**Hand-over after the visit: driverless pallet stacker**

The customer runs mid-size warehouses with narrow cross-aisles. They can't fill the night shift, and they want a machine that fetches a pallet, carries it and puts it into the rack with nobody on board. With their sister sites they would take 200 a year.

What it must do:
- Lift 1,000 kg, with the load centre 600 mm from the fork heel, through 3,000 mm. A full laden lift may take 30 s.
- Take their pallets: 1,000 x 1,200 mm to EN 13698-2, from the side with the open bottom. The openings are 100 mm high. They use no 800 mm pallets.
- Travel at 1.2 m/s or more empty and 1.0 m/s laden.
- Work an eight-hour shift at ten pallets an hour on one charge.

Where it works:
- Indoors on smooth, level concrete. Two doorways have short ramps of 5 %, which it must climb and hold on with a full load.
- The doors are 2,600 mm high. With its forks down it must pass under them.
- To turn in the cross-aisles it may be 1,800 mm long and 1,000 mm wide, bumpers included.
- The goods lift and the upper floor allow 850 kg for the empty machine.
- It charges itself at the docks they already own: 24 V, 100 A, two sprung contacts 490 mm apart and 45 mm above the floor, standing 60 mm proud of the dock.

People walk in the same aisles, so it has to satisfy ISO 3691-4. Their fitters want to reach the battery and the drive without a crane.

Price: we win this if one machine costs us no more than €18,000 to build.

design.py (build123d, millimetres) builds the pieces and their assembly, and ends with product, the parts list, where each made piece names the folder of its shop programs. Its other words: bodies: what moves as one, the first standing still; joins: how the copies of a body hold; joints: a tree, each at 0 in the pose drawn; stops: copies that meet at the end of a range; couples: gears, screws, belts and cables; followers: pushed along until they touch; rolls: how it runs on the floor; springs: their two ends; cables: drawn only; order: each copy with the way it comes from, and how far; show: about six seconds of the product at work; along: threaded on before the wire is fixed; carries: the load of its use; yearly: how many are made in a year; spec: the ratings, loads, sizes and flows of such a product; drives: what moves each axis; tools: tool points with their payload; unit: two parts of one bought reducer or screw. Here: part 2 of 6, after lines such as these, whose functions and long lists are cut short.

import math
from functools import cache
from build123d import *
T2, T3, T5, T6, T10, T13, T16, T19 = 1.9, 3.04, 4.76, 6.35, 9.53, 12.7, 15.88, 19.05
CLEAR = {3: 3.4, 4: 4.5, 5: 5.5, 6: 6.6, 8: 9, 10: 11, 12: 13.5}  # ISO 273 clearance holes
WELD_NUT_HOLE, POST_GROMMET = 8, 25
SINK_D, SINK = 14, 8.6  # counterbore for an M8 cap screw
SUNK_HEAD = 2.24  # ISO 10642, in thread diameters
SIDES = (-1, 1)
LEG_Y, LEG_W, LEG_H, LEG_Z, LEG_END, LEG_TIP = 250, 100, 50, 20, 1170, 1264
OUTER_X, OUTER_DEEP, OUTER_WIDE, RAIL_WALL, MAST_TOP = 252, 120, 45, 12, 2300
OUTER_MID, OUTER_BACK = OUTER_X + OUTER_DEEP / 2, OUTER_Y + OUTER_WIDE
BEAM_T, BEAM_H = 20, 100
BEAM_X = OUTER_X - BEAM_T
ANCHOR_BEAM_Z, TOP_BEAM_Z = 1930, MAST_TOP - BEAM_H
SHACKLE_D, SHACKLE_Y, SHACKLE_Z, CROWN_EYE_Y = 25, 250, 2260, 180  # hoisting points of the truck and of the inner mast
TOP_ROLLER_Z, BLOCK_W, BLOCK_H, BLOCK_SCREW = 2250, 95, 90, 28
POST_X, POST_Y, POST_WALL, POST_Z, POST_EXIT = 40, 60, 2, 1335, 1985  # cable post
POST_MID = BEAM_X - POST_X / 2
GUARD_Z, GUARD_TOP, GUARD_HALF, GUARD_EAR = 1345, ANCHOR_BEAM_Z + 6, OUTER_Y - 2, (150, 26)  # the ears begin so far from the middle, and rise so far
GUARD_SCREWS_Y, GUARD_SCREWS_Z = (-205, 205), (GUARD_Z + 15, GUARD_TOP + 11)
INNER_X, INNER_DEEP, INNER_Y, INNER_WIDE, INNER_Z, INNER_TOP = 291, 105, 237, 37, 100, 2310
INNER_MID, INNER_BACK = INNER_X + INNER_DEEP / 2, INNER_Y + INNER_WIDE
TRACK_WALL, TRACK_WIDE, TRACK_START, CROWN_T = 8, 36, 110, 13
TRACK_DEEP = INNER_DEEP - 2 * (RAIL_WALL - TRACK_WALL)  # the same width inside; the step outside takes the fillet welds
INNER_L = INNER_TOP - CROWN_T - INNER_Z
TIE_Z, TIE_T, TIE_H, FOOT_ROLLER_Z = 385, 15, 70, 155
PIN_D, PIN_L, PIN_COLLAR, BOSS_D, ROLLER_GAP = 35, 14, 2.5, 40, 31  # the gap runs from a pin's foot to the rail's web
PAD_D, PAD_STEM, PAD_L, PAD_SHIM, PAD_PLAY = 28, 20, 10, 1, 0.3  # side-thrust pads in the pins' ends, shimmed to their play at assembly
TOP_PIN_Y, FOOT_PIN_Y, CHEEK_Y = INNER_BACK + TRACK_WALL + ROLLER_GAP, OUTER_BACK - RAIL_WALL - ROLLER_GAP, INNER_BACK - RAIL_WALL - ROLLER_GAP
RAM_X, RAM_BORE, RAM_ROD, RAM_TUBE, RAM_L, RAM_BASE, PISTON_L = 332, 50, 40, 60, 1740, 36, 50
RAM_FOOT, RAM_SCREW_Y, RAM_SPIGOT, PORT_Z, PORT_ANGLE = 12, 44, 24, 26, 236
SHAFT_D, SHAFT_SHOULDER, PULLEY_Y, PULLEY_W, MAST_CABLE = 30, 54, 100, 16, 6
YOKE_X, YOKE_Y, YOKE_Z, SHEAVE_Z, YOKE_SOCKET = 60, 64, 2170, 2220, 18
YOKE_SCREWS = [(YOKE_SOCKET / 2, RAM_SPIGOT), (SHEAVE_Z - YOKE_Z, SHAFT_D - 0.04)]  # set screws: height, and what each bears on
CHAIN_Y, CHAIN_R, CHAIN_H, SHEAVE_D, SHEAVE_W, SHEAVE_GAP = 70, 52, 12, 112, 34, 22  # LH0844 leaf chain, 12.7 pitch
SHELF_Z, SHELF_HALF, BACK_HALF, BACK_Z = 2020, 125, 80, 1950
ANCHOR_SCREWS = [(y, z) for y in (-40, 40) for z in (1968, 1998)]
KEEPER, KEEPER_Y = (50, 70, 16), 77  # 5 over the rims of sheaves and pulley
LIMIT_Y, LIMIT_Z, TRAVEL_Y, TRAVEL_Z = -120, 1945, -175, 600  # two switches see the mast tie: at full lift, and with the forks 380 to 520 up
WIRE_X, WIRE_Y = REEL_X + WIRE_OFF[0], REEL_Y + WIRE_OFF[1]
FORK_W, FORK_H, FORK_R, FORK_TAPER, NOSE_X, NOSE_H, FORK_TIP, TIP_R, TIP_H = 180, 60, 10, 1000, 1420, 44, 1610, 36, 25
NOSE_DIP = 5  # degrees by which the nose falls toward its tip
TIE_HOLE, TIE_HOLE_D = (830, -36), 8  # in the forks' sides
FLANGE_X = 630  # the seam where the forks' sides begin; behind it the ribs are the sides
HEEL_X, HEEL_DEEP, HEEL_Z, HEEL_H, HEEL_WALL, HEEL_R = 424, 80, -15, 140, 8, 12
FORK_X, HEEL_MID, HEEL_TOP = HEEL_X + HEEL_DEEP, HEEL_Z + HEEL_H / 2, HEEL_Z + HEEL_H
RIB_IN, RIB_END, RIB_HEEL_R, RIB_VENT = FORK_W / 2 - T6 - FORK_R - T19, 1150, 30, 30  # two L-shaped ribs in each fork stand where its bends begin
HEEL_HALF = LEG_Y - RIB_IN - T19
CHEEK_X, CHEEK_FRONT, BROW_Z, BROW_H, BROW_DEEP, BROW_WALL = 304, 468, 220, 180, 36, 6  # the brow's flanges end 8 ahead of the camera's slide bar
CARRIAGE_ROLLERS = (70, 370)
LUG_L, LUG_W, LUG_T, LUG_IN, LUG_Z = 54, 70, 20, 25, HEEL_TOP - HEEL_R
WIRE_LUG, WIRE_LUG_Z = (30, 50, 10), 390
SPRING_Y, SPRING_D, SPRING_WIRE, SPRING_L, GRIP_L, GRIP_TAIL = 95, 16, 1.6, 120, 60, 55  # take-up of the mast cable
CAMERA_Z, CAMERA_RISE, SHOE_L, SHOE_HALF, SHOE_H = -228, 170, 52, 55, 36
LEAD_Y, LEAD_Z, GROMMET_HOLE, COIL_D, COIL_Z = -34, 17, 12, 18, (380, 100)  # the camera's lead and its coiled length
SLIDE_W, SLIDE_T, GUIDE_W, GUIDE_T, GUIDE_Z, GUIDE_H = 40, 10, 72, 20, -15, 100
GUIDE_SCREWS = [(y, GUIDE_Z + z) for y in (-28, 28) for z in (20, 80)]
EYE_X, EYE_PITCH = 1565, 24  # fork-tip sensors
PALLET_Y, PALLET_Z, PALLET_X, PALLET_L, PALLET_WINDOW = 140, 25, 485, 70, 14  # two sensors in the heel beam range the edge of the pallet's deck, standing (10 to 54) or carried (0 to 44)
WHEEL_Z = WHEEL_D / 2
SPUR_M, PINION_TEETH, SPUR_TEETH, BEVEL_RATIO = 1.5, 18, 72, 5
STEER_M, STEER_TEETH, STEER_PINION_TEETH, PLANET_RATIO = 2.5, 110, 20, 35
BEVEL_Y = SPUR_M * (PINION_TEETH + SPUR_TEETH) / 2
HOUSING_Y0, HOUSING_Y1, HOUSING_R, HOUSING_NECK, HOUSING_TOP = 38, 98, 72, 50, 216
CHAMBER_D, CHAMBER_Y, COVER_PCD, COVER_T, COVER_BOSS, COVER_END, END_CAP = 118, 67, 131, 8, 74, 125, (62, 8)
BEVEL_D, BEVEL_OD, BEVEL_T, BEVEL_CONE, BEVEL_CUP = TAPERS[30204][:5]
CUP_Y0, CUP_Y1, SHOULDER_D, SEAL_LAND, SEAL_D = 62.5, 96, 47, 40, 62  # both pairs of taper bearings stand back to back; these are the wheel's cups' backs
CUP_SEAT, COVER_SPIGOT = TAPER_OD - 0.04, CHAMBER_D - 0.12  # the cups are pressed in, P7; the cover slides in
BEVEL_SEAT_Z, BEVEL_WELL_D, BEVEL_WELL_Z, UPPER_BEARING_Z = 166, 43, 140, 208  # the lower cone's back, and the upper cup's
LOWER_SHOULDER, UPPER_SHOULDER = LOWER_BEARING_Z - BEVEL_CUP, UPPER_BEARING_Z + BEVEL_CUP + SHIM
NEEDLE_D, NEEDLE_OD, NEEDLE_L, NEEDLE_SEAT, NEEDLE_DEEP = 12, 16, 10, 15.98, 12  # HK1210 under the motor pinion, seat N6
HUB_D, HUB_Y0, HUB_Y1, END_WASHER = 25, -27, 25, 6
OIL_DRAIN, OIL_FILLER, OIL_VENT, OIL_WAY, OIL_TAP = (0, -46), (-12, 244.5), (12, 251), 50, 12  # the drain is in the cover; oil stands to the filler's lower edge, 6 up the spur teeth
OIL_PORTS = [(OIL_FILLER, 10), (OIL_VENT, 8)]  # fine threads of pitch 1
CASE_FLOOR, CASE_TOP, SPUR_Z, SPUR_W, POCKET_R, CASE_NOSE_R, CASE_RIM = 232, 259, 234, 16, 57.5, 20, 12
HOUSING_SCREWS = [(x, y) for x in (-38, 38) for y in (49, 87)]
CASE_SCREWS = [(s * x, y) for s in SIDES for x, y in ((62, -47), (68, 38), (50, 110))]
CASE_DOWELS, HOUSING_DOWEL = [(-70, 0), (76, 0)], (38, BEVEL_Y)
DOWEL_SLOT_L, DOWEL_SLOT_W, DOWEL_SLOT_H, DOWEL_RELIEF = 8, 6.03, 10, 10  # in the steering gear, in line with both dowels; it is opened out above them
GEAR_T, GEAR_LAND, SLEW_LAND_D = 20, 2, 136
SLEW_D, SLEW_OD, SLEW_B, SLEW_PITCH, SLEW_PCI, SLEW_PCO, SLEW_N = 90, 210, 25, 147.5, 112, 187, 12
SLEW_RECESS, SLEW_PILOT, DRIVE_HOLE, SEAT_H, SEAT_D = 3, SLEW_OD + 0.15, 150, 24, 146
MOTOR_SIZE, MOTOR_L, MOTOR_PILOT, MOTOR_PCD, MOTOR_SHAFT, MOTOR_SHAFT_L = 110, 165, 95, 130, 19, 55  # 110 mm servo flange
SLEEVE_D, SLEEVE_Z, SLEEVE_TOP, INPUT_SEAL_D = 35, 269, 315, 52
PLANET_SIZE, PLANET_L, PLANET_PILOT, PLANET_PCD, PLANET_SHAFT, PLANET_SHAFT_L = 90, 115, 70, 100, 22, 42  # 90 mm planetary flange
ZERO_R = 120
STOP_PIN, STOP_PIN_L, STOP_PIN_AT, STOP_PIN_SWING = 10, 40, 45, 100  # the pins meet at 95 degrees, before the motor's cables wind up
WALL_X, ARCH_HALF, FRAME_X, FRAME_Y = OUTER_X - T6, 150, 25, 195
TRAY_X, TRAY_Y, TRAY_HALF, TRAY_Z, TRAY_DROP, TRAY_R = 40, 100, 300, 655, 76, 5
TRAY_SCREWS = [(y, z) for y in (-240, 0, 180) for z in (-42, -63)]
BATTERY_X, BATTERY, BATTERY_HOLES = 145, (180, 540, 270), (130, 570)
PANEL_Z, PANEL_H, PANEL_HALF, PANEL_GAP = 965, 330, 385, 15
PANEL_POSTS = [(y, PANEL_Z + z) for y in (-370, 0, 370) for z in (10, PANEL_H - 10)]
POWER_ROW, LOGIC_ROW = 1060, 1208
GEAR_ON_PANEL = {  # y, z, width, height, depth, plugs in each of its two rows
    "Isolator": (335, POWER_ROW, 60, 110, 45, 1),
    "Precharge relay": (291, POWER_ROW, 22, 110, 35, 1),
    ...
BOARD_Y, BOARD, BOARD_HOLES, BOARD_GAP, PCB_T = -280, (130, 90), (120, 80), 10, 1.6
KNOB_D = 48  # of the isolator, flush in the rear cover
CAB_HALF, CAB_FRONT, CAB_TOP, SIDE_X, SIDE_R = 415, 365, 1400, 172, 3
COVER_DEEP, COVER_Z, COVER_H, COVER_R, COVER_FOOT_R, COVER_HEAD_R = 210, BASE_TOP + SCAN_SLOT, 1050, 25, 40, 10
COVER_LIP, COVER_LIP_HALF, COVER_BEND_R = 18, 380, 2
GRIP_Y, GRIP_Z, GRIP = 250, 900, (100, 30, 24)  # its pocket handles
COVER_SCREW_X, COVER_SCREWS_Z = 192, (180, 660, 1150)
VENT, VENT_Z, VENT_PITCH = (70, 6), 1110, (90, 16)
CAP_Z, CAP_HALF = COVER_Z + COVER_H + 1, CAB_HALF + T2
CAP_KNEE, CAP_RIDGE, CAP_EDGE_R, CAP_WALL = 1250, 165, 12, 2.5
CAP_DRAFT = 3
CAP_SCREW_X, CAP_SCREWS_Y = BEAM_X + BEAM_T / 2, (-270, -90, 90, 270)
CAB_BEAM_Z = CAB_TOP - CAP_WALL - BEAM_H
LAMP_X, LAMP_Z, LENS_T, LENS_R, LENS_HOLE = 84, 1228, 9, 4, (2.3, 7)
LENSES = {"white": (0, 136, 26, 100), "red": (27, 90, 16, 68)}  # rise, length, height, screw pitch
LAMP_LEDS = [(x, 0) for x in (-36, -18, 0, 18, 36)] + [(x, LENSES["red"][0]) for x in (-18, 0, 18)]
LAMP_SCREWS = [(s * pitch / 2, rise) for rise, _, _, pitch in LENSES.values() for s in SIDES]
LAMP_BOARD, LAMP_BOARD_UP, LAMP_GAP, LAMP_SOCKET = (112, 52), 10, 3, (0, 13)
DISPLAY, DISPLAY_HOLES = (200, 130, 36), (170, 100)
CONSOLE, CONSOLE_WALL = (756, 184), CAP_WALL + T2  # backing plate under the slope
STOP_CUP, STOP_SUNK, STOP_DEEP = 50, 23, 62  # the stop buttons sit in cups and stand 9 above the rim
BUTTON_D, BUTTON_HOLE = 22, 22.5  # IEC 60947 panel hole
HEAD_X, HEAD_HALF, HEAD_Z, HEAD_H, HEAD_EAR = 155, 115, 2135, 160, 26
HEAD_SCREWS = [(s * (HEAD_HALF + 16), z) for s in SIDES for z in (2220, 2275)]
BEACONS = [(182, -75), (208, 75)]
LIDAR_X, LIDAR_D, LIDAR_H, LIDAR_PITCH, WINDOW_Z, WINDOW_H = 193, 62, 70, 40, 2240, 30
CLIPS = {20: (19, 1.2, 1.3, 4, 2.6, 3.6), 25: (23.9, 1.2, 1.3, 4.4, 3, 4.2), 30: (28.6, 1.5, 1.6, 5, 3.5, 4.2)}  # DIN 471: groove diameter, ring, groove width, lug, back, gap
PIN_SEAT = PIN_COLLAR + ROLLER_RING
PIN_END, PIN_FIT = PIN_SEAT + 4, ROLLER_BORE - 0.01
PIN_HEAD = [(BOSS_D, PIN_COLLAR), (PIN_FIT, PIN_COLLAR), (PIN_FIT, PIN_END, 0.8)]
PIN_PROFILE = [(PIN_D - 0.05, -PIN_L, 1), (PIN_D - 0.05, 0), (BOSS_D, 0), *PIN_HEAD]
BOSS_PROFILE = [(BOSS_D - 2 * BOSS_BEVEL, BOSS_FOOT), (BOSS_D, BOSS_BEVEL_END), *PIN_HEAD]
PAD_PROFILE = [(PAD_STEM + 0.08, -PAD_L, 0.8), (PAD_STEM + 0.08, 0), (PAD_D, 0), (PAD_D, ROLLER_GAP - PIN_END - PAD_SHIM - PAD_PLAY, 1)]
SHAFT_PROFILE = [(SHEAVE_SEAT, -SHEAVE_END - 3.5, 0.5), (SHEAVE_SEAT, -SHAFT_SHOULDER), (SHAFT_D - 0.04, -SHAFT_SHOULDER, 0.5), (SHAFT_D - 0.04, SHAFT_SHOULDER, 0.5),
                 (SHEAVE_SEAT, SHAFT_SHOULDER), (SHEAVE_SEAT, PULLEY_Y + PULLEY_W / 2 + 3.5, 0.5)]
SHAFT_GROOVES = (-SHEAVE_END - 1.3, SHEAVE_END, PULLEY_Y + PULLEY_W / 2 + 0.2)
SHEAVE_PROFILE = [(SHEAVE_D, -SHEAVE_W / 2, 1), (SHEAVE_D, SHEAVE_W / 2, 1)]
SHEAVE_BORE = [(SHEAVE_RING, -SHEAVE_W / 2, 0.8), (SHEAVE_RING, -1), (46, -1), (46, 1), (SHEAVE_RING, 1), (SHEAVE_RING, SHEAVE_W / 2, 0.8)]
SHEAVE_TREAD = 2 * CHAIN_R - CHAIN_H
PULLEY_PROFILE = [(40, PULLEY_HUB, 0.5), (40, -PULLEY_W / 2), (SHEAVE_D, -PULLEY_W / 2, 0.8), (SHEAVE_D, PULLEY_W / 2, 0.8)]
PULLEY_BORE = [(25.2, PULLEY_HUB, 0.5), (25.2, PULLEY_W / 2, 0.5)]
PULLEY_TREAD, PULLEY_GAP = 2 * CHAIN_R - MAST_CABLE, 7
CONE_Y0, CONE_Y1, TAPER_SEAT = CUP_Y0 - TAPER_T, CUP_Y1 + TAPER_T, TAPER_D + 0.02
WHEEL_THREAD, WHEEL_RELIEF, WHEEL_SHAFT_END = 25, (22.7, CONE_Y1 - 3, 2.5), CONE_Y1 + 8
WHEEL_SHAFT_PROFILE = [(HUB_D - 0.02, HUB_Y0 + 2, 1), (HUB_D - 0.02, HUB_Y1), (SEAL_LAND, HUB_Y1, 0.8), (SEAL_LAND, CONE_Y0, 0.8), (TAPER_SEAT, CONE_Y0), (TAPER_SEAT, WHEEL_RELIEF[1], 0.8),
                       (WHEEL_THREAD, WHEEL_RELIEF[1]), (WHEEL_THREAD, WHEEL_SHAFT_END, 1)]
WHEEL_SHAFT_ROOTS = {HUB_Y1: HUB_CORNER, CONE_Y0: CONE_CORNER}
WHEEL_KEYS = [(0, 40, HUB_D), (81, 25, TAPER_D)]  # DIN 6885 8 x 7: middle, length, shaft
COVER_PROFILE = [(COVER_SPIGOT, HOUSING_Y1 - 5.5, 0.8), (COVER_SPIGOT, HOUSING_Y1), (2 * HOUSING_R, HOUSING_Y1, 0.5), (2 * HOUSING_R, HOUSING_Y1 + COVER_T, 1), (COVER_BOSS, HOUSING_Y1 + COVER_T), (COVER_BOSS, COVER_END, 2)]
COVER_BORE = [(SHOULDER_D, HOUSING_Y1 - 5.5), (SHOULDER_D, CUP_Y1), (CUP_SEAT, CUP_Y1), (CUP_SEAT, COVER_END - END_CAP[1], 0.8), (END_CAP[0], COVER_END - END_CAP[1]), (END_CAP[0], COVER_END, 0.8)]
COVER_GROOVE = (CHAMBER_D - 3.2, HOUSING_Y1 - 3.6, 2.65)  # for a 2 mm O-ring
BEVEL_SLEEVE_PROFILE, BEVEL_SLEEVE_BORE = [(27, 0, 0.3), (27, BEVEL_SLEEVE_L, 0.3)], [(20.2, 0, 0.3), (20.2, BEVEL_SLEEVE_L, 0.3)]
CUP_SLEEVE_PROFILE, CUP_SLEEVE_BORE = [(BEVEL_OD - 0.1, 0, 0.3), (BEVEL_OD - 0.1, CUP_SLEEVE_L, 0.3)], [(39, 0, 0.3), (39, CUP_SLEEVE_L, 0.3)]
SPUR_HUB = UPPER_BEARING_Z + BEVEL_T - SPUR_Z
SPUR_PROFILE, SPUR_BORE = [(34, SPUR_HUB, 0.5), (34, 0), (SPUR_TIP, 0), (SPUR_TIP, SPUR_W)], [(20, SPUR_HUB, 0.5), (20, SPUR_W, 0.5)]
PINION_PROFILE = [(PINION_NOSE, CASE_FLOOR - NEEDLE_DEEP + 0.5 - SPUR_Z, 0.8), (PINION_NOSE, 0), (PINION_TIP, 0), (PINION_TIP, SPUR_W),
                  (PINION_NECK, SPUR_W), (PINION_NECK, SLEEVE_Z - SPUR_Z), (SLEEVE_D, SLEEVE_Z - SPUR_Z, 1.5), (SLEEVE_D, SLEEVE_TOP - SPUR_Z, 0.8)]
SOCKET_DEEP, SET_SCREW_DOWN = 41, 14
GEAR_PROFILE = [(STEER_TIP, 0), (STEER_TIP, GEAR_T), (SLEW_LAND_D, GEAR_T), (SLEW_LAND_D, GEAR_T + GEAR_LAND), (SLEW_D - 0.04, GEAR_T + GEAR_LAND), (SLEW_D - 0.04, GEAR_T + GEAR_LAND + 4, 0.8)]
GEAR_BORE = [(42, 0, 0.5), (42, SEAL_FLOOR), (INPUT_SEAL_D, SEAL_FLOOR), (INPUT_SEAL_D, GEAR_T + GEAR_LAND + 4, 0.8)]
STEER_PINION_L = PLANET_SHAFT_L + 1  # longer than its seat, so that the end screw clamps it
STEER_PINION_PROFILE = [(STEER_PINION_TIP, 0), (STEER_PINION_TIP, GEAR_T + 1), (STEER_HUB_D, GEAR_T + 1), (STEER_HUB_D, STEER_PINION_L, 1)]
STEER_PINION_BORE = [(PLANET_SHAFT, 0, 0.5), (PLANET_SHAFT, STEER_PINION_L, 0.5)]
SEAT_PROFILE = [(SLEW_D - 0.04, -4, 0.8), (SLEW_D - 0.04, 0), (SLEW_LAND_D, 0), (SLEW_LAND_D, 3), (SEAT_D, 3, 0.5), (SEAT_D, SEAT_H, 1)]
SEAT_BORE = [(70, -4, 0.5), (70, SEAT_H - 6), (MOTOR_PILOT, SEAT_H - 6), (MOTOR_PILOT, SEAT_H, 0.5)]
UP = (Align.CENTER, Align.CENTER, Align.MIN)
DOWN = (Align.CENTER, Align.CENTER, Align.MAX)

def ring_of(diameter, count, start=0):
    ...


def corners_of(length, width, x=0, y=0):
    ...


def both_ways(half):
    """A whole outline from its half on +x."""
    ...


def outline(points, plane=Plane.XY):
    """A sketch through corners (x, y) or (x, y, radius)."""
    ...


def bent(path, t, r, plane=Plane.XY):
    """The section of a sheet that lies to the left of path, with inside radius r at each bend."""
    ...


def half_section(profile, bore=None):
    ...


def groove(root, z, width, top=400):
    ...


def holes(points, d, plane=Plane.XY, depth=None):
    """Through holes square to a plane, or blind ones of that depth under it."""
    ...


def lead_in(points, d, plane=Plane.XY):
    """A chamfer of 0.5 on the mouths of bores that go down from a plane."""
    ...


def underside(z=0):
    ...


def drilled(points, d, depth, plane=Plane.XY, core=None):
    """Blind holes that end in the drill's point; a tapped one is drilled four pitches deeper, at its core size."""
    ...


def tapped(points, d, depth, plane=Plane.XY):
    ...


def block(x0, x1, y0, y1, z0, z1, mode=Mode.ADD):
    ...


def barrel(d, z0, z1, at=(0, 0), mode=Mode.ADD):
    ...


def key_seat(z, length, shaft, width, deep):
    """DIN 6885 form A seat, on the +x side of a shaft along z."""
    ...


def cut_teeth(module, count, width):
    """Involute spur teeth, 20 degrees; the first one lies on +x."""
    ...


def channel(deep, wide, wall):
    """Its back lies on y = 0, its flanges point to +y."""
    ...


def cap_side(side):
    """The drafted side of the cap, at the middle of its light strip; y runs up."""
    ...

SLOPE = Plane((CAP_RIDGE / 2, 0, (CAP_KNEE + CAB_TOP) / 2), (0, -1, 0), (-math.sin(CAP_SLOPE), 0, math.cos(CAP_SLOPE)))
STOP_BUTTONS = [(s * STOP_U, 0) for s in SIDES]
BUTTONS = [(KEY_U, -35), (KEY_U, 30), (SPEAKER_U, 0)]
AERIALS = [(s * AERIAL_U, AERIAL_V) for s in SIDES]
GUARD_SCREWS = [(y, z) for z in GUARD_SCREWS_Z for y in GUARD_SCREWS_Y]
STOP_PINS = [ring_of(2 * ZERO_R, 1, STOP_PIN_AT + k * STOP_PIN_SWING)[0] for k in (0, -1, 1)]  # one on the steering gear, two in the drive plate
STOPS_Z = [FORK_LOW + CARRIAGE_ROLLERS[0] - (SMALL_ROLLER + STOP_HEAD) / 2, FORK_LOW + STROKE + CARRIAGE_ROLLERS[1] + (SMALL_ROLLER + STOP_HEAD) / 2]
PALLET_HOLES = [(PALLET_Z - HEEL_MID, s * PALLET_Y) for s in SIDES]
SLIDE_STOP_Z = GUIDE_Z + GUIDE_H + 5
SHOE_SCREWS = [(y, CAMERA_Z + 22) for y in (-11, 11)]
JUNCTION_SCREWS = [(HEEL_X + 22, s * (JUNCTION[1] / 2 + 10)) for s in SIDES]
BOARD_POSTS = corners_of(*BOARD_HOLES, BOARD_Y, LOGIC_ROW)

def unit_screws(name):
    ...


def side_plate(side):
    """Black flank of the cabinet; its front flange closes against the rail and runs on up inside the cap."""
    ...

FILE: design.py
def make_near_side_plate():
    return side_plate(-1)


def make_far_side_plate():
    return side_plate(1)


def make_battery_tray():
    """Its top lies on z = 0"""
    with BuildPart() as tray:
        extrude(bent([(WALL_X, -TRAY_DROP), (WALL_X, 0), (TRAY_X, 0), (TRAY_X, -30)], T5, TRAY_R, Plane.XZ), TRAY_HALF, both=True)
        holes(TRAY_SCREWS, CLEAR[6], Plane.YZ.offset(WALL_X), T5)
        holes([(TRAVEL_Y - TRAY_Y, TRAVEL_Z - TRAY_Z)], 26, Plane.YZ.offset(WALL_X), T5)  # round the travel switch's nut
        holes(corners_of(*BATTERY_HOLES, BATTERY_X), WELD_NUT_HOLE)
    return tray.part


def make_electrical_panel():
    """Carries the drives and controllers, and spreads their heat"""
    with BuildPart() as panel:
        with BuildSketch():
            with Locations((0, PANEL_Z + PANEL_H / 2)):
                RectangleRounded(2 * PANEL_HALF, PANEL_H, 8)
        extrude(amount=T6)
        holes(PANEL_POSTS, CLEAR[6])
        holes([p for name in GEAR_ON_PANEL for p in unit_screws(name)], 5)
        holes(BOARD_POSTS, 3)
    return panel.part


# ================================================================ Fixed mast
def make_outer_rail():
    with BuildPart() as rail:
        extrude(channel(OUTER_DEEP, OUTER_WIDE, RAIL_WALL), MAST_TOP - LEG_Z)
        with Locations(*[Plane.XZ.location * Pos(0, TOP_ROLLER_Z + s * BLOCK_SCREW - LEG_Z) for s in SIDES]):
            CounterSinkHole(CLEAR[10] / 2, SUNK_HEAD * 10 / 2, RAIL_WALL, 90)
    return rail.part


def cross_beam():
    """A flat bar along y; its rear face lies on x = 0 and its lower edge on z = 0."""
    Box(BEAM_T, 2 * OUTER_BACK, BEAM_H, align=(Align.MIN, Align.CENTER, Align.MIN))


def make_cabinet_beam():
    with BuildPart() as beam:
        cross_beam()
        tapped([(BEAM_T / 2, y) for y in CAP_SCREWS_Y], 5, 12, Plane.XY.offset(BEAM_H))
        tapped([(y, GUARD_SCREWS_Z[0] - CAB_BEAM_Z) for y in GUARD_SCREWS_Y], 6, 11, Plane.YZ.offset(BEAM_T))
    return beam.part


def anchor_beam_holes():
    """y, z, diameter, tapped"""
    return [*[(y, z, 10, True) for y, z in ANCHOR_SCREWS], (LIMIT_Y, LIMIT_Z, 12, True), (PULLEY_Y, POST_EXIT, 16, False)]


def make_anchor_beam():
    with BuildPart() as beam:
        cross_beam()
        for y, z, d, _ in anchor_beam_holes():
            holes([(y, z - ANCHOR_BEAM_Z)], d, Plane.YZ)
        tapped([(y, GUARD_SCREWS_Z[1] - ANCHOR_BEAM_Z) for y in GUARD_SCREWS_Y], 6, 11, Plane.YZ.offset(BEAM_T))
    return beam.part


def make_mast_guard():
    """Closes the mast from rail to rail, and from under the cap to the anchor beam, so that no hand gets into the way of the mast tie."""
    ear_y, ear_top = GUARD_EAR[0], GUARD_TOP + GUARD_EAR[1]
    with BuildPart() as guard:
        extrude(outline(both_ways([(GUARD_HALF, GUARD_Z, 5), (GUARD_HALF, ear_top, 5), (ear_y, ear_top, 5), (ear_y, GUARD_TOP, 5)])), T3)
        holes(GUARD_SCREWS, 8)
    return guard.part


def make_top_beam():
    with BuildPart() as beam:
        cross_beam()
        holes([(y, z - TOP_BEAM_Z) for y, z in HEAD_SCREWS], 5, Plane.YZ)
        holes([(s * SHACKLE_Y, SHACKLE_Z - TOP_BEAM_Z) for s in SIDES], SHACKLE_D, Plane.YZ)
    return beam.part


def box_section(width, height, wall, r):
    with BuildSketch() as section:
        RectangleRounded(width, height, r)
        RectangleRounded(width - 2 * wall, height - 2 * wall, r - wall, mode=Mode.SUBTRACT)
    return section.sketch


def make_cable_post():
    with BuildPart() as post:
        extrude(box_section(POST_X, POST_Y, POST_WALL, 4), HEAD_Z - POST_Z)
        holes([(0, POST_EXIT - POST_Z)], POST_GROMMET, Plane.XZ)
    return post.part


def pin_end():
    """The circlip's groove and the thrust pad's socket, on a roller's pin along z."""
    groove(CLIPS[30][0], PIN_SEAT, CLIPS[30][2])
    holes([(0, 0)], PAD_STEM, Plane.XY.offset(PIN_END), PAD_L)
    lead_in([(0, 0)], PAD_STEM, Plane.XY.offset(PIN_END))


def make_roller_block():
    """About the top roller's pin, which is one piece with it. It slides into the rail's head after the inner mast"""
    middle = OUTER_MID - INNER_MID
    with BuildPart() as head:
        block(middle - BLOCK_W / 2, middle + BLOCK_W / 2, -BLOCK_H / 2, BLOCK_H / 2, TOP_PIN_Y + RAIL_WALL - OUTER_BACK, 0)
        revolve(half_section([(PIN_FIT, 0), PIN_HEAD[-1]]), Axis.Z)
        pin_end()
        holes([(middle, s * BLOCK_SCREW) for s in SIDES], 10)
    return head.part


def make_roller_pin():
    """Its shank stands in the carriage cheek and is welded from behind"""
    with BuildPart() as pin:
        revolve(half_section(PIN_PROFILE), Axis.Z)
        pin_end()
    return pin.part


def make_thrust_pad():
    """Slides on the rail's web, which the roller's face clears"""
    with BuildPart() as pad:
        revolve(half_section(PAD_PROFILE), Axis.Z)
    return pad.part


def make_anchor_back():
    with BuildPart() as back:
        extrude(outline(both_ways([(BACK_HALF, BACK_Z, 8), (BACK_HALF, SHELF_Z)])), T10)
        holes(ANCHOR_SCREWS, CLEAR[10])
    return back.part


def make_anchor_shelf():
    """About the cylinder, whose head it steadies; it anchors both chains"""
    side = [(OUTER_X - RAM_X, SHELF_HALF), (-CHAIN_R + 22, SHELF_HALF, 10), (-CHAIN_R + 22, 41, 10), (41, 41, 35)]
    with BuildPart() as shelf:
        extrude(outline(side + [(p[0], -p[1], *p[2:]) for p in reversed(side)]), T10)
        holes([(0, 0)], RAM_TUBE + 1)
        holes([(-CHAIN_R, s * CHAIN_Y) for s in SIDES], CLEAR[12])
        holes([(-CHAIN_R, PULLEY_Y)], 12)
    return shelf.part


def make_head_housing():
    """A tray open to the top beam; its back lies on z = 0 and y runs up."""
    deep, r = BEAM_X - HEAD_X, COVER_BEND_R
    inset = T2 + r
    with BuildPart() as tray:
        wide = [(-HEAD_HALF, deep), (-HEAD_HALF, 0), (HEAD_HALF, 0), (HEAD_HALF, deep)]
        ears = [(-HEAD_HALF - HEAD_EAR, deep - T2), (-HEAD_HALF, deep - T2), *wide[1:3], (HEAD_HALF, deep - T2), (HEAD_HALF + HEAD_EAR, deep - T2)]
        extrude(bent(ears, T2, r, Plane.XZ.offset(-inset - 2)), -(HEAD_H - 2 * inset - 4))
        extrude(bent([(0, deep), (0, 0), (HEAD_H, 0), (HEAD_H, deep)], T2, r, Plane.YZ), HEAD_HALF - inset - 2, both=True)
        with BuildSketch():  # the lidar's windows
            with Locations((0, WINDOW_Z - HEAD_Z)):
                RectangleRounded(2 * HEAD_HALF - 30, WINDOW_H, 8)
        extrude(amount=T2, mode=Mode.SUBTRACT)
        with BuildSketch(Plane.YZ):
            with Locations((WINDOW_Z - HEAD_Z, deep / 2)):
                RectangleRounded(WINDOW_H, deep - 30, 8)
        extrude(amount=HEAD_HALF + 1, both=True, mode=Mode.SUBTRACT)
        holes([(y, z - HEAD_Z) for y, z in HEAD_SCREWS], CLEAR[5])
        roof, floor = Plane((0, HEAD_H, -HEAD_X), (0, 0, 1), (0, 1, 0)), Plane((0, T2, -HEAD_X), (0, 0, 1), (0, 1, 0))
        holes(BEACONS, BUTTON_HOLE, roof, T2)
        holes([(LIDAR_X, s * LIDAR_PITCH / 2) for s in SIDES], CLEAR[4], roof, T2)
        holes([(POST_MID, 0)], POST_GROMMET, floor, T2)
    return tray.part


# ================================================================ Inner mast
def make_inner_rail():
    with BuildPart() as rail:
        extrude(channel(INNER_DEEP, INNER_WIDE, RAIL_WALL), INNER_L)
        holes([(0, z - INNER_Z) for z in STOPS_Z], 10, Plane.XZ)
    return rail.part


def make_track_rail():
    """The top roller runs in it; it ends above the foot roller."""
    with BuildPart() as rail:
        extrude(channel(TRACK_DEEP, TRACK_WIDE, TRACK_WALL), INNER_L - TRACK_START)
    return rail.part


def make_mast_crown():
    with BuildPart() as crown:
        Box(INNER_DEEP, 2 * (INNER_BACK + TRACK_WIDE), CROWN_T, align=UP)
        holes([(0, s * CROWN_EYE_Y) for s in SIDES], CLEAR[12])
    return crown.part


def make_chain_keeper():
    """Under the crown; no slack chain or cable can leave its groove"""
    with BuildPart() as keeper:
        Box(*KEEPER, align=DOWN)
    return keeper.part


def make_mast_tie():
    with BuildPart() as tie:
        Box(TIE_T, 2 * (INNER_BACK - 8), TIE_H, align=(Align.MAX, Align.CENTER, Align.MIN))
    return tie.part


def make_roller_boss():
    """Stub and foot roller's pin in one. It stands at the inner rail's rear edge, so its foot is bevelled, and the groove is welded full all round"""
    with BuildPart() as boss:
        revolve(half_section(BOSS_PROFILE), Axis.Z)
        pin_end()
    return boss.part


def make_yoke():
    """Sits on the piston rod and carries the sheave shaft; a set screw keeps each in place"""
    height = INNER_TOP - CROWN_T - YOKE_Z
    with BuildPart() as yoke:
        Box(YOKE_X, YOKE_Y, height, align=UP)
        holes([(0, SHEAVE_Z - YOKE_Z)], SHAFT_D, Plane.XZ)
        lead_in([(0, SHEAVE_Z - YOKE_Z)], SHAFT_D, Plane.XZ.offset(YOKE_Y / 2))
        holes([(0, z) for z, _ in YOKE_SCREWS], 8, Plane.YZ.offset(YOKE_X / 2), YOKE_X / 2)
        barrel(RAM_SPIGOT + 0.5, 0, YOKE_SOCKET + 1, mode=Mode.SUBTRACT)
        lead_in([(0, 0)], RAM_SPIGOT + 0.5, underside())
    return yoke.part


def make_sheave_shaft():
    with BuildPart() as shaft:
        revolve(half_section(SHAFT_PROFILE), Axis.Z)
        for z in SHAFT_GROOVES:
            groove(CLIPS[25][0], z, CLIPS[25][2])
    return shaft.part


def make_sheave():
    with BuildPart() as sheave:
        revolve(half_section(SHEAVE_PROFILE, SHEAVE_BORE), Axis.Z)
        groove(SHEAVE_TREAD, -SHEAVE_GAP / 2, SHEAVE_GAP)
    return sheave.part


def make_cable_pulley():
    with BuildPart() as pulley:
        revolve(half_section(PULLEY_PROFILE, PULLEY_BORE), Axis.Z)
        groove(PULLEY_TREAD, -PULLEY_GAP / 2, PULLEY_GAP)
    return pulley.part


# ================================================================ Carriage and forks
def carriage_cheek_blank():
    """Its foot runs through the heel beam, whose lengths are welded to it all round; below and in front its edge stands back for the fillets."""
    top, sole, toe, instep = BROW_Z + BROW_H + 4, HEEL_Z + HEEL_WALL / 2, FORK_X - HEEL_WALL / 2, HEEL_TOP + HEEL_WALL
    with BuildPart() as cheek:
        extrude(outline([(CHEEK_X, 30, 15), (HEEL_X - 40, sole, 20), (toe, sole, 8), (toe, instep, 6), (HEEL_X, instep, 12), (HEEL_X, BROW_Z - 20, 12),
                         (CHEEK_FRONT + 4, BROW_Z - 6, 6), (CHEEK_FRONT + 4, top, 8), (CHEEK_X, top, 20)]), T19)
    return cheek.part


def make_carriage_cheek():
    with BuildPart() as cheek:
        add(carriage_cheek_blank())
        holes([(INNER_MID, z) for z in CARRIAGE_ROLLERS], PIN_D)
        lead_in([(INNER_MID, z) for z in CARRIAGE_ROLLERS], PIN_D, Plane.XY.offset(T19))
        lead_in([(INNER_MID, -z) for z in CARRIAGE_ROLLERS], PIN_D, underside())
    return cheek.part


def make_heel_beam():
    """Box section along z, between the inner ribs; x runs forward and y up."""
    rear = Plane.YZ.offset(HEEL_WALL - HEEL_DEEP / 2)
    with BuildPart() as beam:
        extrude(box_section(HEEL_DEEP, HEEL_H, HEEL_WALL, HEEL_R), HEEL_HALF, both=True)
        holes([(z - HEEL_MID, y) for y, z in GUIDE_SCREWS], 6, rear, HEEL_WALL)
        holes(PALLET_HOLES, 12, rear, HEEL_WALL)
        holes(PALLET_HOLES, PALLET_WINDOW, Plane.YZ.offset(HEEL_DEEP / 2), HEEL_WALL)
    return beam.part


def make_heel_spacer():
    """The same section, from the fork's inner rib to the cheek"""
    with BuildPart() as spacer:
        extrude(box_section(HEEL_DEEP, HEEL_H, HEEL_WALL, HEEL_R), (CHEEK_Y - T19 - LEG_Y + RIB_IN) / 2, both=True)
    return spacer.part


def make_heel_stub():
    """The same section, from the cheek out to the fork's outer rib."""
    with BuildPart() as stub:
        extrude(box_section(HEEL_DEEP, HEEL_H, HEEL_WALL, HEEL_R), (LEG_Y + RIB_IN - CHEEK_Y) / 2, both=True)
    return stub.part


def make_brow_beam():
    """Upper cross-member: a channel along z with its back to the load."""
    with BuildPart() as beam:
        extrude(channel(BROW_H, BROW_DEEP, BROW_WALL), CHEEK_Y - T19, both=True)
        holes([(CHEEK_FRONT - x, y) for x, y in JUNCTION_SCREWS], 5, Plane.YZ.offset(BROW_H / 2), BROW_WALL)
    return beam.part


def make_chain_lug():
    """About the chain's anchor; on the far side it also holds the mast cable's spring"""
    front = HEEL_X - RAM_X - CHAIN_R
    with BuildPart() as lug:
        block(front - LUG_L, front, -LUG_IN, LUG_W - LUG_IN, -LUG_T / 2, LUG_T / 2)
        holes([(0, 0)], CLEAR[12])
        holes([(0, SPRING_Y - CHAIN_Y)], 6)
    return lug.part


def make_wire_lug():
    """About the height encoder's wire, on the far cheek"""
    (wide, long, thick), root = WIRE_LUG, CHEEK_Y - T19 - WIRE_Y
    with BuildPart() as lug:
        block(-wide / 2, wide / 2, root - long, root, 0, thick)
        holes([(0, 0)], 5)
    return lug.part


def make_fork():
    """A pressed channel that drops over the leg; its top lies on z = 0, and runs on between the ribs to the heel beam."""
    with BuildPart() as fork:
        extrude(bent([(FORK_W / 2, -FORK_H), (FORK_W / 2, 0), (-FORK_W / 2, 0), (-FORK_W / 2, -FORK_H)], T6, FORK_R, Plane.YZ), NOSE_X - FORK_X)
        extrude(outline([(FORK_TAPER - FORK_X, -FORK_H), (NOSE_X - FORK_X, -FORK_H), (NOSE_X - FORK_X, -NOSE_H)], Plane.XZ), FORK_W, both=True, mode=Mode.SUBTRACT)
        with Locations(*[(0, s * (RIB_IN - 0.5 + FORK_W / 2)) for s in SIDES]):
            Box(FLANGE_X - FORK_X, FORK_W, FORK_H, align=(Align.MIN, Align.CENTER, Align.MAX), mode=Mode.SUBTRACT)
        holes([(TIE_HOLE[0] - FORK_X, TIE_HOLE[1])], TIE_HOLE_D, Plane.XZ)
    return fork.part


NOSE_HALF, NOSE_L = FORK_W / 2, FORK_TIP - NOSE_X  # flush with the fork's sides, so that no pallet block meets a step
NOSE_ANGLE = math.atan2(NOSE_HALF - TIP_R, NOSE_L)


def make_nose_plate():
    with BuildPart() as nose:
        extrude(outline([(0, -NOSE_HALF), (NOSE_L, -TIP_R, 30), (NOSE_L, TIP_R, 30), (0, NOSE_HALF)]), T6)
        holes([(EYE_X - NOSE_X, s * EYE_PITCH / 2) for s in SIDES], 4)
    return nose.part


def make_nose_cheek():
    """Two close the sides of each tip, and leave the sensor its view."""
    length = NOSE_L - 18
    with BuildPart() as cheek:
        extrude(outline([(0, 0), ((NOSE_H - T6) * math.tan(math.radians(NOSE_DIP)) / math.cos(NOSE_ANGLE), T6 - NOSE_H), (length, T6 - TIP_H + 2, 10), (length, 0)]), T6)
    return cheek.part


def rib_outline():
    """Heel and blade in one: the fork's moment goes round the heel's radius in unwelded plate. The radius and the seams across the fork's top are ground smooth."""
    return outline([(FORK_X, HEEL_TOP, 6), (HEEL_X, HEEL_TOP, 6), (HEEL_X, HEEL_Z - 6), (FORK_X - 25, -FORK_H, 30), (FORK_X + 250, -FORK_H), (RIB_END, -24), (RIB_END, -T6),
                    (FLANGE_X, -T6), (FLANGE_X, 0), (FORK_X, 0, RIB_HEEL_R)])


def make_outer_rib():
    """Carries the fork, and its heel closes the end of the beam."""
    with BuildPart() as rib:
        extrude(rib_outline(), T19)
    return rib.part


def make_inner_rib():
    """Its heel runs through the beam, whose lengths are welded to it all round; the hole vents the short one"""
    with BuildPart() as rib:
        extrude(rib_outline(), T19)
        holes([(HEEL_X + HEEL_DEEP / 2, HEEL_TOP - HEEL_DEEP / 2)], RIB_VENT)
    return rib.part


def make_slide_guide():
    """The heel beam's rear face closes its slot"""
    with BuildPart() as guide:
        block(-GUIDE_W / 2, GUIDE_W / 2, GUIDE_Z, GUIDE_Z + GUIDE_H, -GUIDE_T, 0)
        block(-SLIDE_W / 2 - 0.3, SLIDE_W / 2 + 0.3, GUIDE_Z, GUIDE_Z + GUIDE_H, -SLIDE_T - 0.6, 0, Mode.SUBTRACT)
        holes(GUIDE_SCREWS, CLEAR[6])
    return guide.part


def make_slide_bar():
    """Lets the camera hang under the forks, and rises when they come down"""
    with BuildPart() as bar:
        block(-SLIDE_W / 2, SLIDE_W / 2, CAMERA_Z + 8, SLIDE_STOP_Z + 15, 0, SLIDE_T)
        holes([(0, SLIDE_STOP_Z)], 6)
        holes(SHOE_SCREWS, 5)
    return bar.part

def make_camera_shoe():
    """Floor on z = 0, back on x = 0, and two sloping cheeks."""
    r = COVER_BEND_R
    inset = T2 + r + 2
    with BuildPart() as shoe:
        extrude(bent([(-SHOE_HALF, SHOE_H), (-SHOE_HALF, 0), (SHOE_HALF, 0), (SHOE_HALF, SHOE_H)], T2, r, Plane.YZ.offset(inset)), SHOE_L - inset)
        extrude(outline([(inset + 8, SHOE_H), (SHOE_L, 14), (SHOE_L, SHOE_H)], Plane.XZ), SHOE_HALF, both=True, mode=Mode.SUBTRACT)
        extrude(bent([(0, SHOE_H), (0, 0), (SHOE_L, 0)], T2, r, Plane.XZ), SHOE_HALF - inset, both=True)
        holes([(y, z - CAMERA_Z) for y, z in SHOE_SCREWS], CLEAR[5], Plane.YZ)
        holes([(LEAD_Y, LEAD_Z)], GROMMET_HOLE, Plane.YZ)
        holes([(24, s * 22.5) for s in SIDES], CLEAR[3])
    return shoe.part


# ================================================================ Drive unit
def housing_outline():
    with BuildSketch() as shape:
        Circle(HOUSING_R)
        with Locations((0, HOUSING_TOP - WHEEL_Z)):
            Rectangle(2 * HOUSING_NECK, 20, align=(Align.CENTER, Align.MAX))
        make_hull()
    return shape.sketch


def housing_top():
    return Plane((0, HOUSING_TOP - WHEEL_Z, 0), (-1, 0, 0), (0, 1, 0))


def make_gear_housing():
    """About the wheel's axle; y runs up. It holds the bevel stage, and is full of gear oil 80W-90, which stands on through the pinion's bearings into the gear case."""
    with BuildPart() as housing:
        extrude(Plane.XY.offset(HOUSING_Y0) * housing_outline(), HOUSING_Y1 - HOUSING_Y0)
        barrel(CHAMBER_D, CHAMBER_Y, HOUSING_Y1, mode=Mode.SUBTRACT)
        barrel(CUP_SEAT, CONE_Y0, CUP_Y0, mode=Mode.SUBTRACT)
        barrel(SEAL_D, HOUSING_Y0, CONE_Y0, mode=Mode.SUBTRACT)
        holes([(0, 0)], SHOULDER_D)
        for d, mouth in ((CHAMBER_D, Plane.XY.offset(HOUSING_Y1)), (CUP_SEAT, underside(CONE_Y0)), (SEAL_D, underside(HOUSING_Y0))):
            lead_in([(0, 0)], d, mouth)
        tapped(ring_of(COVER_PCD, 6), 6, 15, Plane.XY.offset(HOUSING_Y1))
        holes([(0, BEVEL_Y)], BEVEL_OD, housing_top(), HOUSING_TOP - LOWER_SHOULDER)
        holes([(0, BEVEL_Y)], BEVEL_WELL_D, housing_top(), HOUSING_TOP - BEVEL_WELL_Z)
        lead_in([(0, BEVEL_Y)], BEVEL_OD, housing_top())
        tapped(HOUSING_SCREWS, 8, 20, housing_top())
        drilled([HOUSING_DOWEL], 6, 10, housing_top())
    return housing.part


def make_gear_cover():
    with BuildPart() as cover:
        revolve(half_section(COVER_PROFILE, COVER_BORE), Axis.Z)
        groove(*COVER_GROOVE)
        holes(ring_of(COVER_PCD, 6), CLEAR[6])
        holes([OIL_DRAIN], 10)
    return cover.part


def make_wheel_shaft():
    with BuildPart() as shaft:
        revolve(half_section(WHEEL_SHAFT_PROFILE), Axis.Z)
        for z, radius in WHEEL_SHAFT_ROOTS.items():
            fillet(shaft.edges().filter_by(Plane.XY).sort_by_distance((0, 0, z))[0], radius)
        groove(*WHEEL_RELIEF)
        for z, length, d in WHEEL_KEYS:
            key_seat(z, length, d, 8, 4)
        tapped([(0, 0)], 10, 24, underside(HUB_Y0 + 2))
    return shaft.part


def make_bevel_sleeve():
    with BuildPart() as sleeve:
        revolve(half_section(BEVEL_SLEEVE_PROFILE, BEVEL_SLEEVE_BORE), Axis.Z)
    return sleeve.part


def make_cup_sleeve():
    with BuildPart() as sleeve:
        revolve(half_section(CUP_SLEEVE_PROFILE, CUP_SLEEVE_BORE), Axis.Z)
    return sleeve.part


def case_outline():
    right = sorted((p for p in CASE_SCREWS if p[0] > 0), key=lambda p: p[1])
    return outline(both_ways([(right[0][0] + CASE_RIM, right[0][1] - CASE_RIM, 14), (right[1][0] + 20, right[1][1] - 20, 40), (right[2][0] + 10, right[2][1] + 10, 16), (22, BEVEL_Y + POCKET_R + 8, 40)]))


def case_side():
    """The flat side beside the motor's pinion; it faces the rear with the wheel turned across. Heights on it count from the floor."""
    return Plane((0, CASE_SCREWS[0][1] - CASE_RIM, -HOUSING_TOP), (1, 0, 0), (0, -1, 0))


def make_gear_case():
    """About the steering axis: the pan of the spur stage, with the filler and the vent of both stages. Both its faces and its screws are set with sealant."""
    floor, top = Plane.XY.offset(CASE_FLOOR - HOUSING_TOP), Plane.XY.offset(CASE_TOP - HOUSING_TOP)
    with BuildPart() as case:
        extrude(case_outline(), CASE_TOP - HOUSING_TOP)
        holes([(0, BEVEL_Y)], 2 * POCKET_R, top, CASE_TOP - CASE_FLOOR)
        holes([(0, 0)], 2 * CASE_NOSE_R, top, CASE_TOP - CASE_FLOOR)
        holes([(0, 0)], NEEDLE_SEAT, floor, NEEDLE_DEEP)
        lead_in([(0, 0)], NEEDLE_SEAT, floor)
        holes([(0, BEVEL_Y)], BEVEL_WELL_D)
        barrel(BEVEL_OD, 0, UPPER_SHOULDER - HOUSING_TOP, (0, BEVEL_Y), Mode.SUBTRACT)  # the upper cup is its pilot
        lead_in([(0, -BEVEL_Y)], BEVEL_OD, underside())
        holes(HOUSING_SCREWS, CLEAR[8])
        holes(HOUSING_SCREWS, SINK_D, floor, SINK)
        holes([HOUSING_DOWEL], 6)
        tapped(CASE_SCREWS, 8, 17, top)
        drilled(CASE_DOWELS, 6, 10, top)
        for at, d in OIL_PORTS:
            drilled([at], d - 1, OIL_WAY, case_side())
            holes([at], d, case_side(), OIL_TAP)
    return case.part


def keyway(bore, width, deep, z0, z1):
    block(0, bore / 2 + deep, -width / 2, width / 2, z0, z1, Mode.SUBTRACT)


def make_spur_wheel():
    with BuildPart() as wheel:
        revolve(half_section(SPUR_PROFILE, SPUR_BORE), Axis.Z)
        cut_teeth(SPUR_M, SPUR_TEETH, SPUR_W)
        keyway(20, 6, 2.8, SPUR_HUB, SPUR_W)
    return wheel.part


def make_motor_pinion():
    """Its sleeve takes the motor's keyed shaft and runs in the upper oil seal; its nose runs in a needle bearing."""
    top = SLEEVE_TOP - SPUR_Z
    with BuildPart() as pinion:
        revolve(half_section(PINION_PROFILE), Axis.Z)
        cut_teeth(SPUR_M, PINION_TEETH, SPUR_W)
        barrel(MOTOR_SHAFT, top - SOCKET_DEEP, top, mode=Mode.SUBTRACT)
        lead_in([(0, 0)], MOTOR_SHAFT, Plane.XY.offset(top))
        keyway(MOTOR_SHAFT, 6, 2.8, top - 28, top)
        holes([(0, top - SET_SCREW_DOWN)], 6, Plane.XZ.offset(SLEEVE_D / 2), SLEEVE_D / 2)
    return pinion.part


def make_steering_gear():
    """Lid of the gear case and toothed ring in one. One dowel locates it; the other stands in a slot, and only clocks it."""
    with BuildPart() as gear:
        revolve(half_section(GEAR_PROFILE, GEAR_BORE), Axis.Z)
        holes(ring_of(SLEW_PCI, SLEW_N), 8)
        holes(CASE_SCREWS, CLEAR[8])
        holes(CASE_SCREWS, SINK_D, Plane.XY.offset(GEAR_T), SINK)
        holes(CASE_DOWELS[1:], 6)
        with BuildSketch():
            with Locations(CASE_DOWELS[0]):
                SlotOverall(DOWEL_SLOT_L, DOWEL_SLOT_W)
        extrude(amount=DOWEL_SLOT_H, mode=Mode.SUBTRACT)
        barrel(DOWEL_RELIEF, DOWEL_SLOT_H, GEAR_T + GEAR_LAND, CASE_DOWELS[0], Mode.SUBTRACT)
        holes(STOP_PINS[:1], STOP_PIN)
        drilled([(0, -ZERO_R)], 14, 6, Plane.XY.offset(GEAR_T))  # the zero switch sees this mark
        cut_teeth(STEER_M, STEER_TEETH, GEAR_T)
    return gear.part


def make_steering_pinion():
    """Keyed on the gearbox's shaft, and clamped against its shoulder by an end washer and a screw."""
    with BuildPart() as pinion:
        revolve(half_section(STEER_PINION_PROFILE, STEER_PINION_BORE), Axis.Z)
        cut_teeth(STEER_M, STEER_PINION_TEETH, GEAR_T + 1)
        keyway(PLANET_SHAFT, 6, 2.8, 0, STEER_PINION_L)
    return pinion.part


def make_motor_seat():
    with BuildPart() as seat:
        revolve(half_section(SEAT_PROFILE, SEAT_BORE), Axis.Z)
        holes(ring_of(SLEW_PCI, SLEW_N), CLEAR[8])
        holes(ring_of(SLEW_PCI, SLEW_N), SINK_D, Plane.XY.offset(SEAT_H), SINK)
        tapped(ring_of(MOTOR_PCD, 4, 45), 8, 15, Plane.XY.offset(SEAT_H))
    return seat.part


# ================================================================ Covers and lamps
def make_blue_cover():
    r = COVER_BEND_R
    with BuildPart() as cover:
        extrude(bent([(COVER_DEEP, CAP_HALF), (0, CAP_HALF), (0, -CAP_HALF), (COVER_DEEP, -CAP_HALF)], T2, COVER_R - T2), COVER_H)
        extrude(outline([(-1, 0), (COVER_DEEP, 0, COVER_FOOT_R), (COVER_DEEP, COVER_H, COVER_HEAD_R), (-1, COVER_H)], Plane.XZ), CAP_HALF + 1, both=True, mode=Mode.INTERSECT)
        for z in (0, COVER_H - T2 - r - 2):  # reliefs beside the two stiffening lips
            block(-1, T2 + 1, -COVER_LIP_HALF - 3, COVER_LIP_HALF + 3, z, z + T2 + r + 2, Mode.SUBTRACT)
        extrude(bent([(COVER_LIP, COVER_H), (0, COVER_H), (0, 0), (COVER_LIP, 0)], T2, r, Plane.XZ), COVER_LIP_HALF, both=True)
        with BuildSketch(Plane.YZ):  # vents
            with Locations((0, VENT_Z - COVER_Z)):
                with GridLocations(*VENT_PITCH, 5, 4):
                    SlotOverall(*VENT)
        extrude(amount=T2, mode=Mode.SUBTRACT)
        holes([(COVER_SCREW_X, z - COVER_Z) for z in COVER_SCREWS_Z], 7.5, Plane.XZ)
        with BuildSketch(Plane.YZ):  # for the two handles and the isolator's knob
            with Locations(*[(s * GRIP_Y, GRIP_Z - COVER_Z) for s in SIDES]):
                RectangleRounded(GRIP[0] + 0.4, GRIP[1] + 0.4, 3)
            with Locations((GEAR_ON_PANEL["Isolator"][0], POWER_ROW - COVER_Z)):
                Circle(KNOB_D / 2 + 2)
        extrude(amount=T2, mode=Mode.SUBTRACT)
    return cover.part


def cap_body(wall, front, low=0):
    """The cap's outer body, or the room inside it, from low under its rim and on to x = front."""
    lean = math.tan(math.radians(CAP_DRAFT))
    inset = wall - low * lean
    with BuildPart() as body:
        plan = [(inset, inset - CAP_HALF, COVER_R - inset), (front, inset - CAP_HALF), (front, CAP_HALF - inset), (inset, CAP_HALF - inset, COVER_R - inset)]
        extrude(outline(plan, Plane.XY.offset(CAP_Z - low)), CAB_TOP - wall - CAP_Z + low, taper=CAP_DRAFT)
        split(bisect_by=SLOPE.offset(-wall), keep=Keep.BOTTOM)
        roof = body.faces().filter_by(GeomType.PLANE).filter_by(lambda f: f.normal_at().Z > 0.5)
        fillet(roof.edges().filter_by(lambda e: e.center().X < front - 30), CAP_EDGE_R - wall)
    return body.part


def console_holes():
    return [(STOP_BUTTONS, STOP_CUP + 0.5), (BUTTONS, BUTTON_HOLE), (AERIALS, 12.5), ([(0, 0)], 24), (corners_of(*DISPLAY_HOLES), CLEAR[4])]


def make_console_plate():
    """Takes a blow on a stop button out to the cap's folds; the devices' nuts clamp it"""
    with BuildPart() as plate:
        with BuildSketch():
            RectangleRounded(*CONSOLE, 15)
        extrude(amount=T2)
        for points, d in console_holes():
            holes(points, d)
    return plate.part


def cap_holes():
    """Plane, places and diameter of all that is drilled in the cap."""
    return [*[(SLOPE, points, d) for points, d in console_holes()],
            (Plane.XY.offset(CAB_TOP), [(CAP_SCREW_X, y) for y in CAP_SCREWS_Y], 6),
            *[(cap_side(s), points, d) for s in SIDES for points, d in ((LAMP_LEDS, 10), (LAMP_SCREWS, CLEAR[3]))]]


def mast_notch():
    """The cap's edge round the rails and the cable post, from one side to the other."""
    half = [(CAB_FRONT + 20, OUTER_BACK + 2), (OUTER_X - 1, OUTER_BACK + 2, 4), (OUTER_X - 1, POST_Y / 2 + 3, 2), (BEAM_X - POST_X - 3, POST_Y / 2 + 3, 4)]
    return half + [(p[0], -p[1], *p[2:]) for p in reversed(half)]


def make_cap():
    with BuildPart() as cap:
        add(cap_body(0, CAB_FRONT + 60))
        add(cap_body(CAP_WALL, CAB_FRONT + 60, 2), mode=Mode.SUBTRACT)
        split(bisect_by=Plane.YZ.offset(CAB_FRONT), keep=Keep.BOTTOM)
        extrude(outline(mast_notch(), Plane.XY.offset(CAB_TOP - 10)), 20, mode=Mode.SUBTRACT)
        for plane, points, d in cap_holes():
            holes(points, d, plane.offset(2), CAP_WALL + 4)
    return cap.part


def lens(colour):
    _, length, height, pitch = LENSES[colour]
    with BuildPart() as bar:
        with BuildSketch():
            SlotOverall(length, height)
        extrude(amount=LENS_T)
        fillet(bar.faces().sort_by(Axis.Z)[-1].edges(), LENS_R)
        drilled([(s * pitch / 2, 0) for s in SIDES], *LENS_HOLE, underside())  # screwed from inside
    return bar.part


def make_white_lens():
    return lens("white")


def make_red_lens():
    return lens("red")


def lamp_board_outline():
    (length, height), up = LAMP_BOARD, LAMP_BOARD_UP
    return both_ways([(length / 2, up - height / 2), (length / 2, up), (length / 2 - 16, up + height / 2)])


def make_lamp_board():
    with BuildPart() as board:
        extrude(outline(lamp_board_outline()), PCB_T)
        holes(LAMP_SCREWS, 3.2)
    return board.part


def make_interface_board():
    """Switches the lamps and the lowering valve on orders from the CAN bus"""
    with BuildPart() as board:
        Box(*BOARD, PCB_T, align=UP)
        holes(corners_of(*BOARD_HOLES), 3.2)
    return board.part


# ================================================================ Standard parts
HEX_KEY = {3: 2.5, 4: 3, 5: 4, 6: 5, 8: 6, 10: 8, 12: 10}


def hexagon(across, z0, z1, mode=Mode.ADD):
    with BuildSketch(Plane.XY.offset(z0)) as flats:
        RegularPolygon(across / 2, 6, major_radius=False)
    extrude(flats.sketch, z1 - z0, mode=mode)


@cache
def make_cap_screw(d, length):
    head = {3: 5.5, 4: 7, 5: 8.5, 6: 10, 8: 13, 10: 16, 12: 18}[d]
    with BuildPart() as screw:  # ISO 4762
        revolve(half_section([(d, -length, 0.4), (d, 0), (head, 0), (head, d, 0.1 * d)]), Axis.Z)
        hexagon(HEX_KEY[d], 0.45 * d, d, Mode.SUBTRACT)
    return screw.part


@cache
def make_button_screw(d, length):
    head, high, key = {4: (7.6, 2.2, 2.5), 5: (9.5, 2.75, 3), 6: (10.5, 3.3, 4)}[d]
    with BuildPart() as screw:  # ISO 7380
        revolve(half_section([(d, -length, 0.4), (d, 0), (head, 0), (head, 0.15 * high), (0.85 * head, 0.55 * high), (0.55 * head, high)]), Axis.Z)
        hexagon(key, 0.35 * high, high, Mode.SUBTRACT)
    return screw.part


@cache
def make_sunk_screw(d, length):
    with BuildPart() as screw:  # ISO 10642
        revolve(half_section([(d, -length, 0.1 * d), (d, (d - SUNK_HEAD * d) / 2), (SUNK_HEAD * d, 0)]), Axis.Z)
        hexagon({6: 4, 10: 6}[d], -0.44 * d, 0, Mode.SUBTRACT)
    return screw.part


def make_set_screw(d, length):
    with BuildPart() as screw:  # ISO 4026
        revolve(half_section([(d, -length, 0.1 * d), (d, 0)]), Axis.Z)
        hexagon(d / 2, -d / 2, 0, Mode.SUBTRACT)
    return screw.part


def make_tapping_screw():
    with BuildPart() as screw:  # 2.9 x 13
        revolve(half_section([(0.6, -13), (2.9, -10.7), (2.9, 0), (5.5, 0), (5.5, 2.4, 0.9)]), Axis.Z)
        for turn in (0, 90):
            with Locations(Location((0, 0, 2.4), (0, 0, turn))):
                Box(3, 0.7, 2.6, mode=Mode.SUBTRACT)
    return screw.part


@cache
def make_nut(d, across, height):
    with BuildPart() as nut:
        hexagon(across, 0, height)
        edge = min(0.08 * across, 0.3 * height)
        revolve(half_section([(1.16 * across, 0, edge), (1.16 * across, height, edge)]), Axis.Z, mode=Mode.INTERSECT)
        Hole(d / 2)
    return nut.part


def make_weld_nut():
    with BuildPart() as nut:  # DIN 929 M6; its collar centres it in the plate
        hexagon(11, 0, 5)
        barrel(WELD_NUT_HOLE - 0.15, -0.6, 0)
        Hole(3)
    return nut.part


def make_weld_stud():
    with BuildPart() as stud:  # ISO 13918 PT M8 x 12
        revolve(half_section([(9, 0), (9, 1), (8, 1), (8, 12, 0.8)]), Axis.Z)
    return stud.part
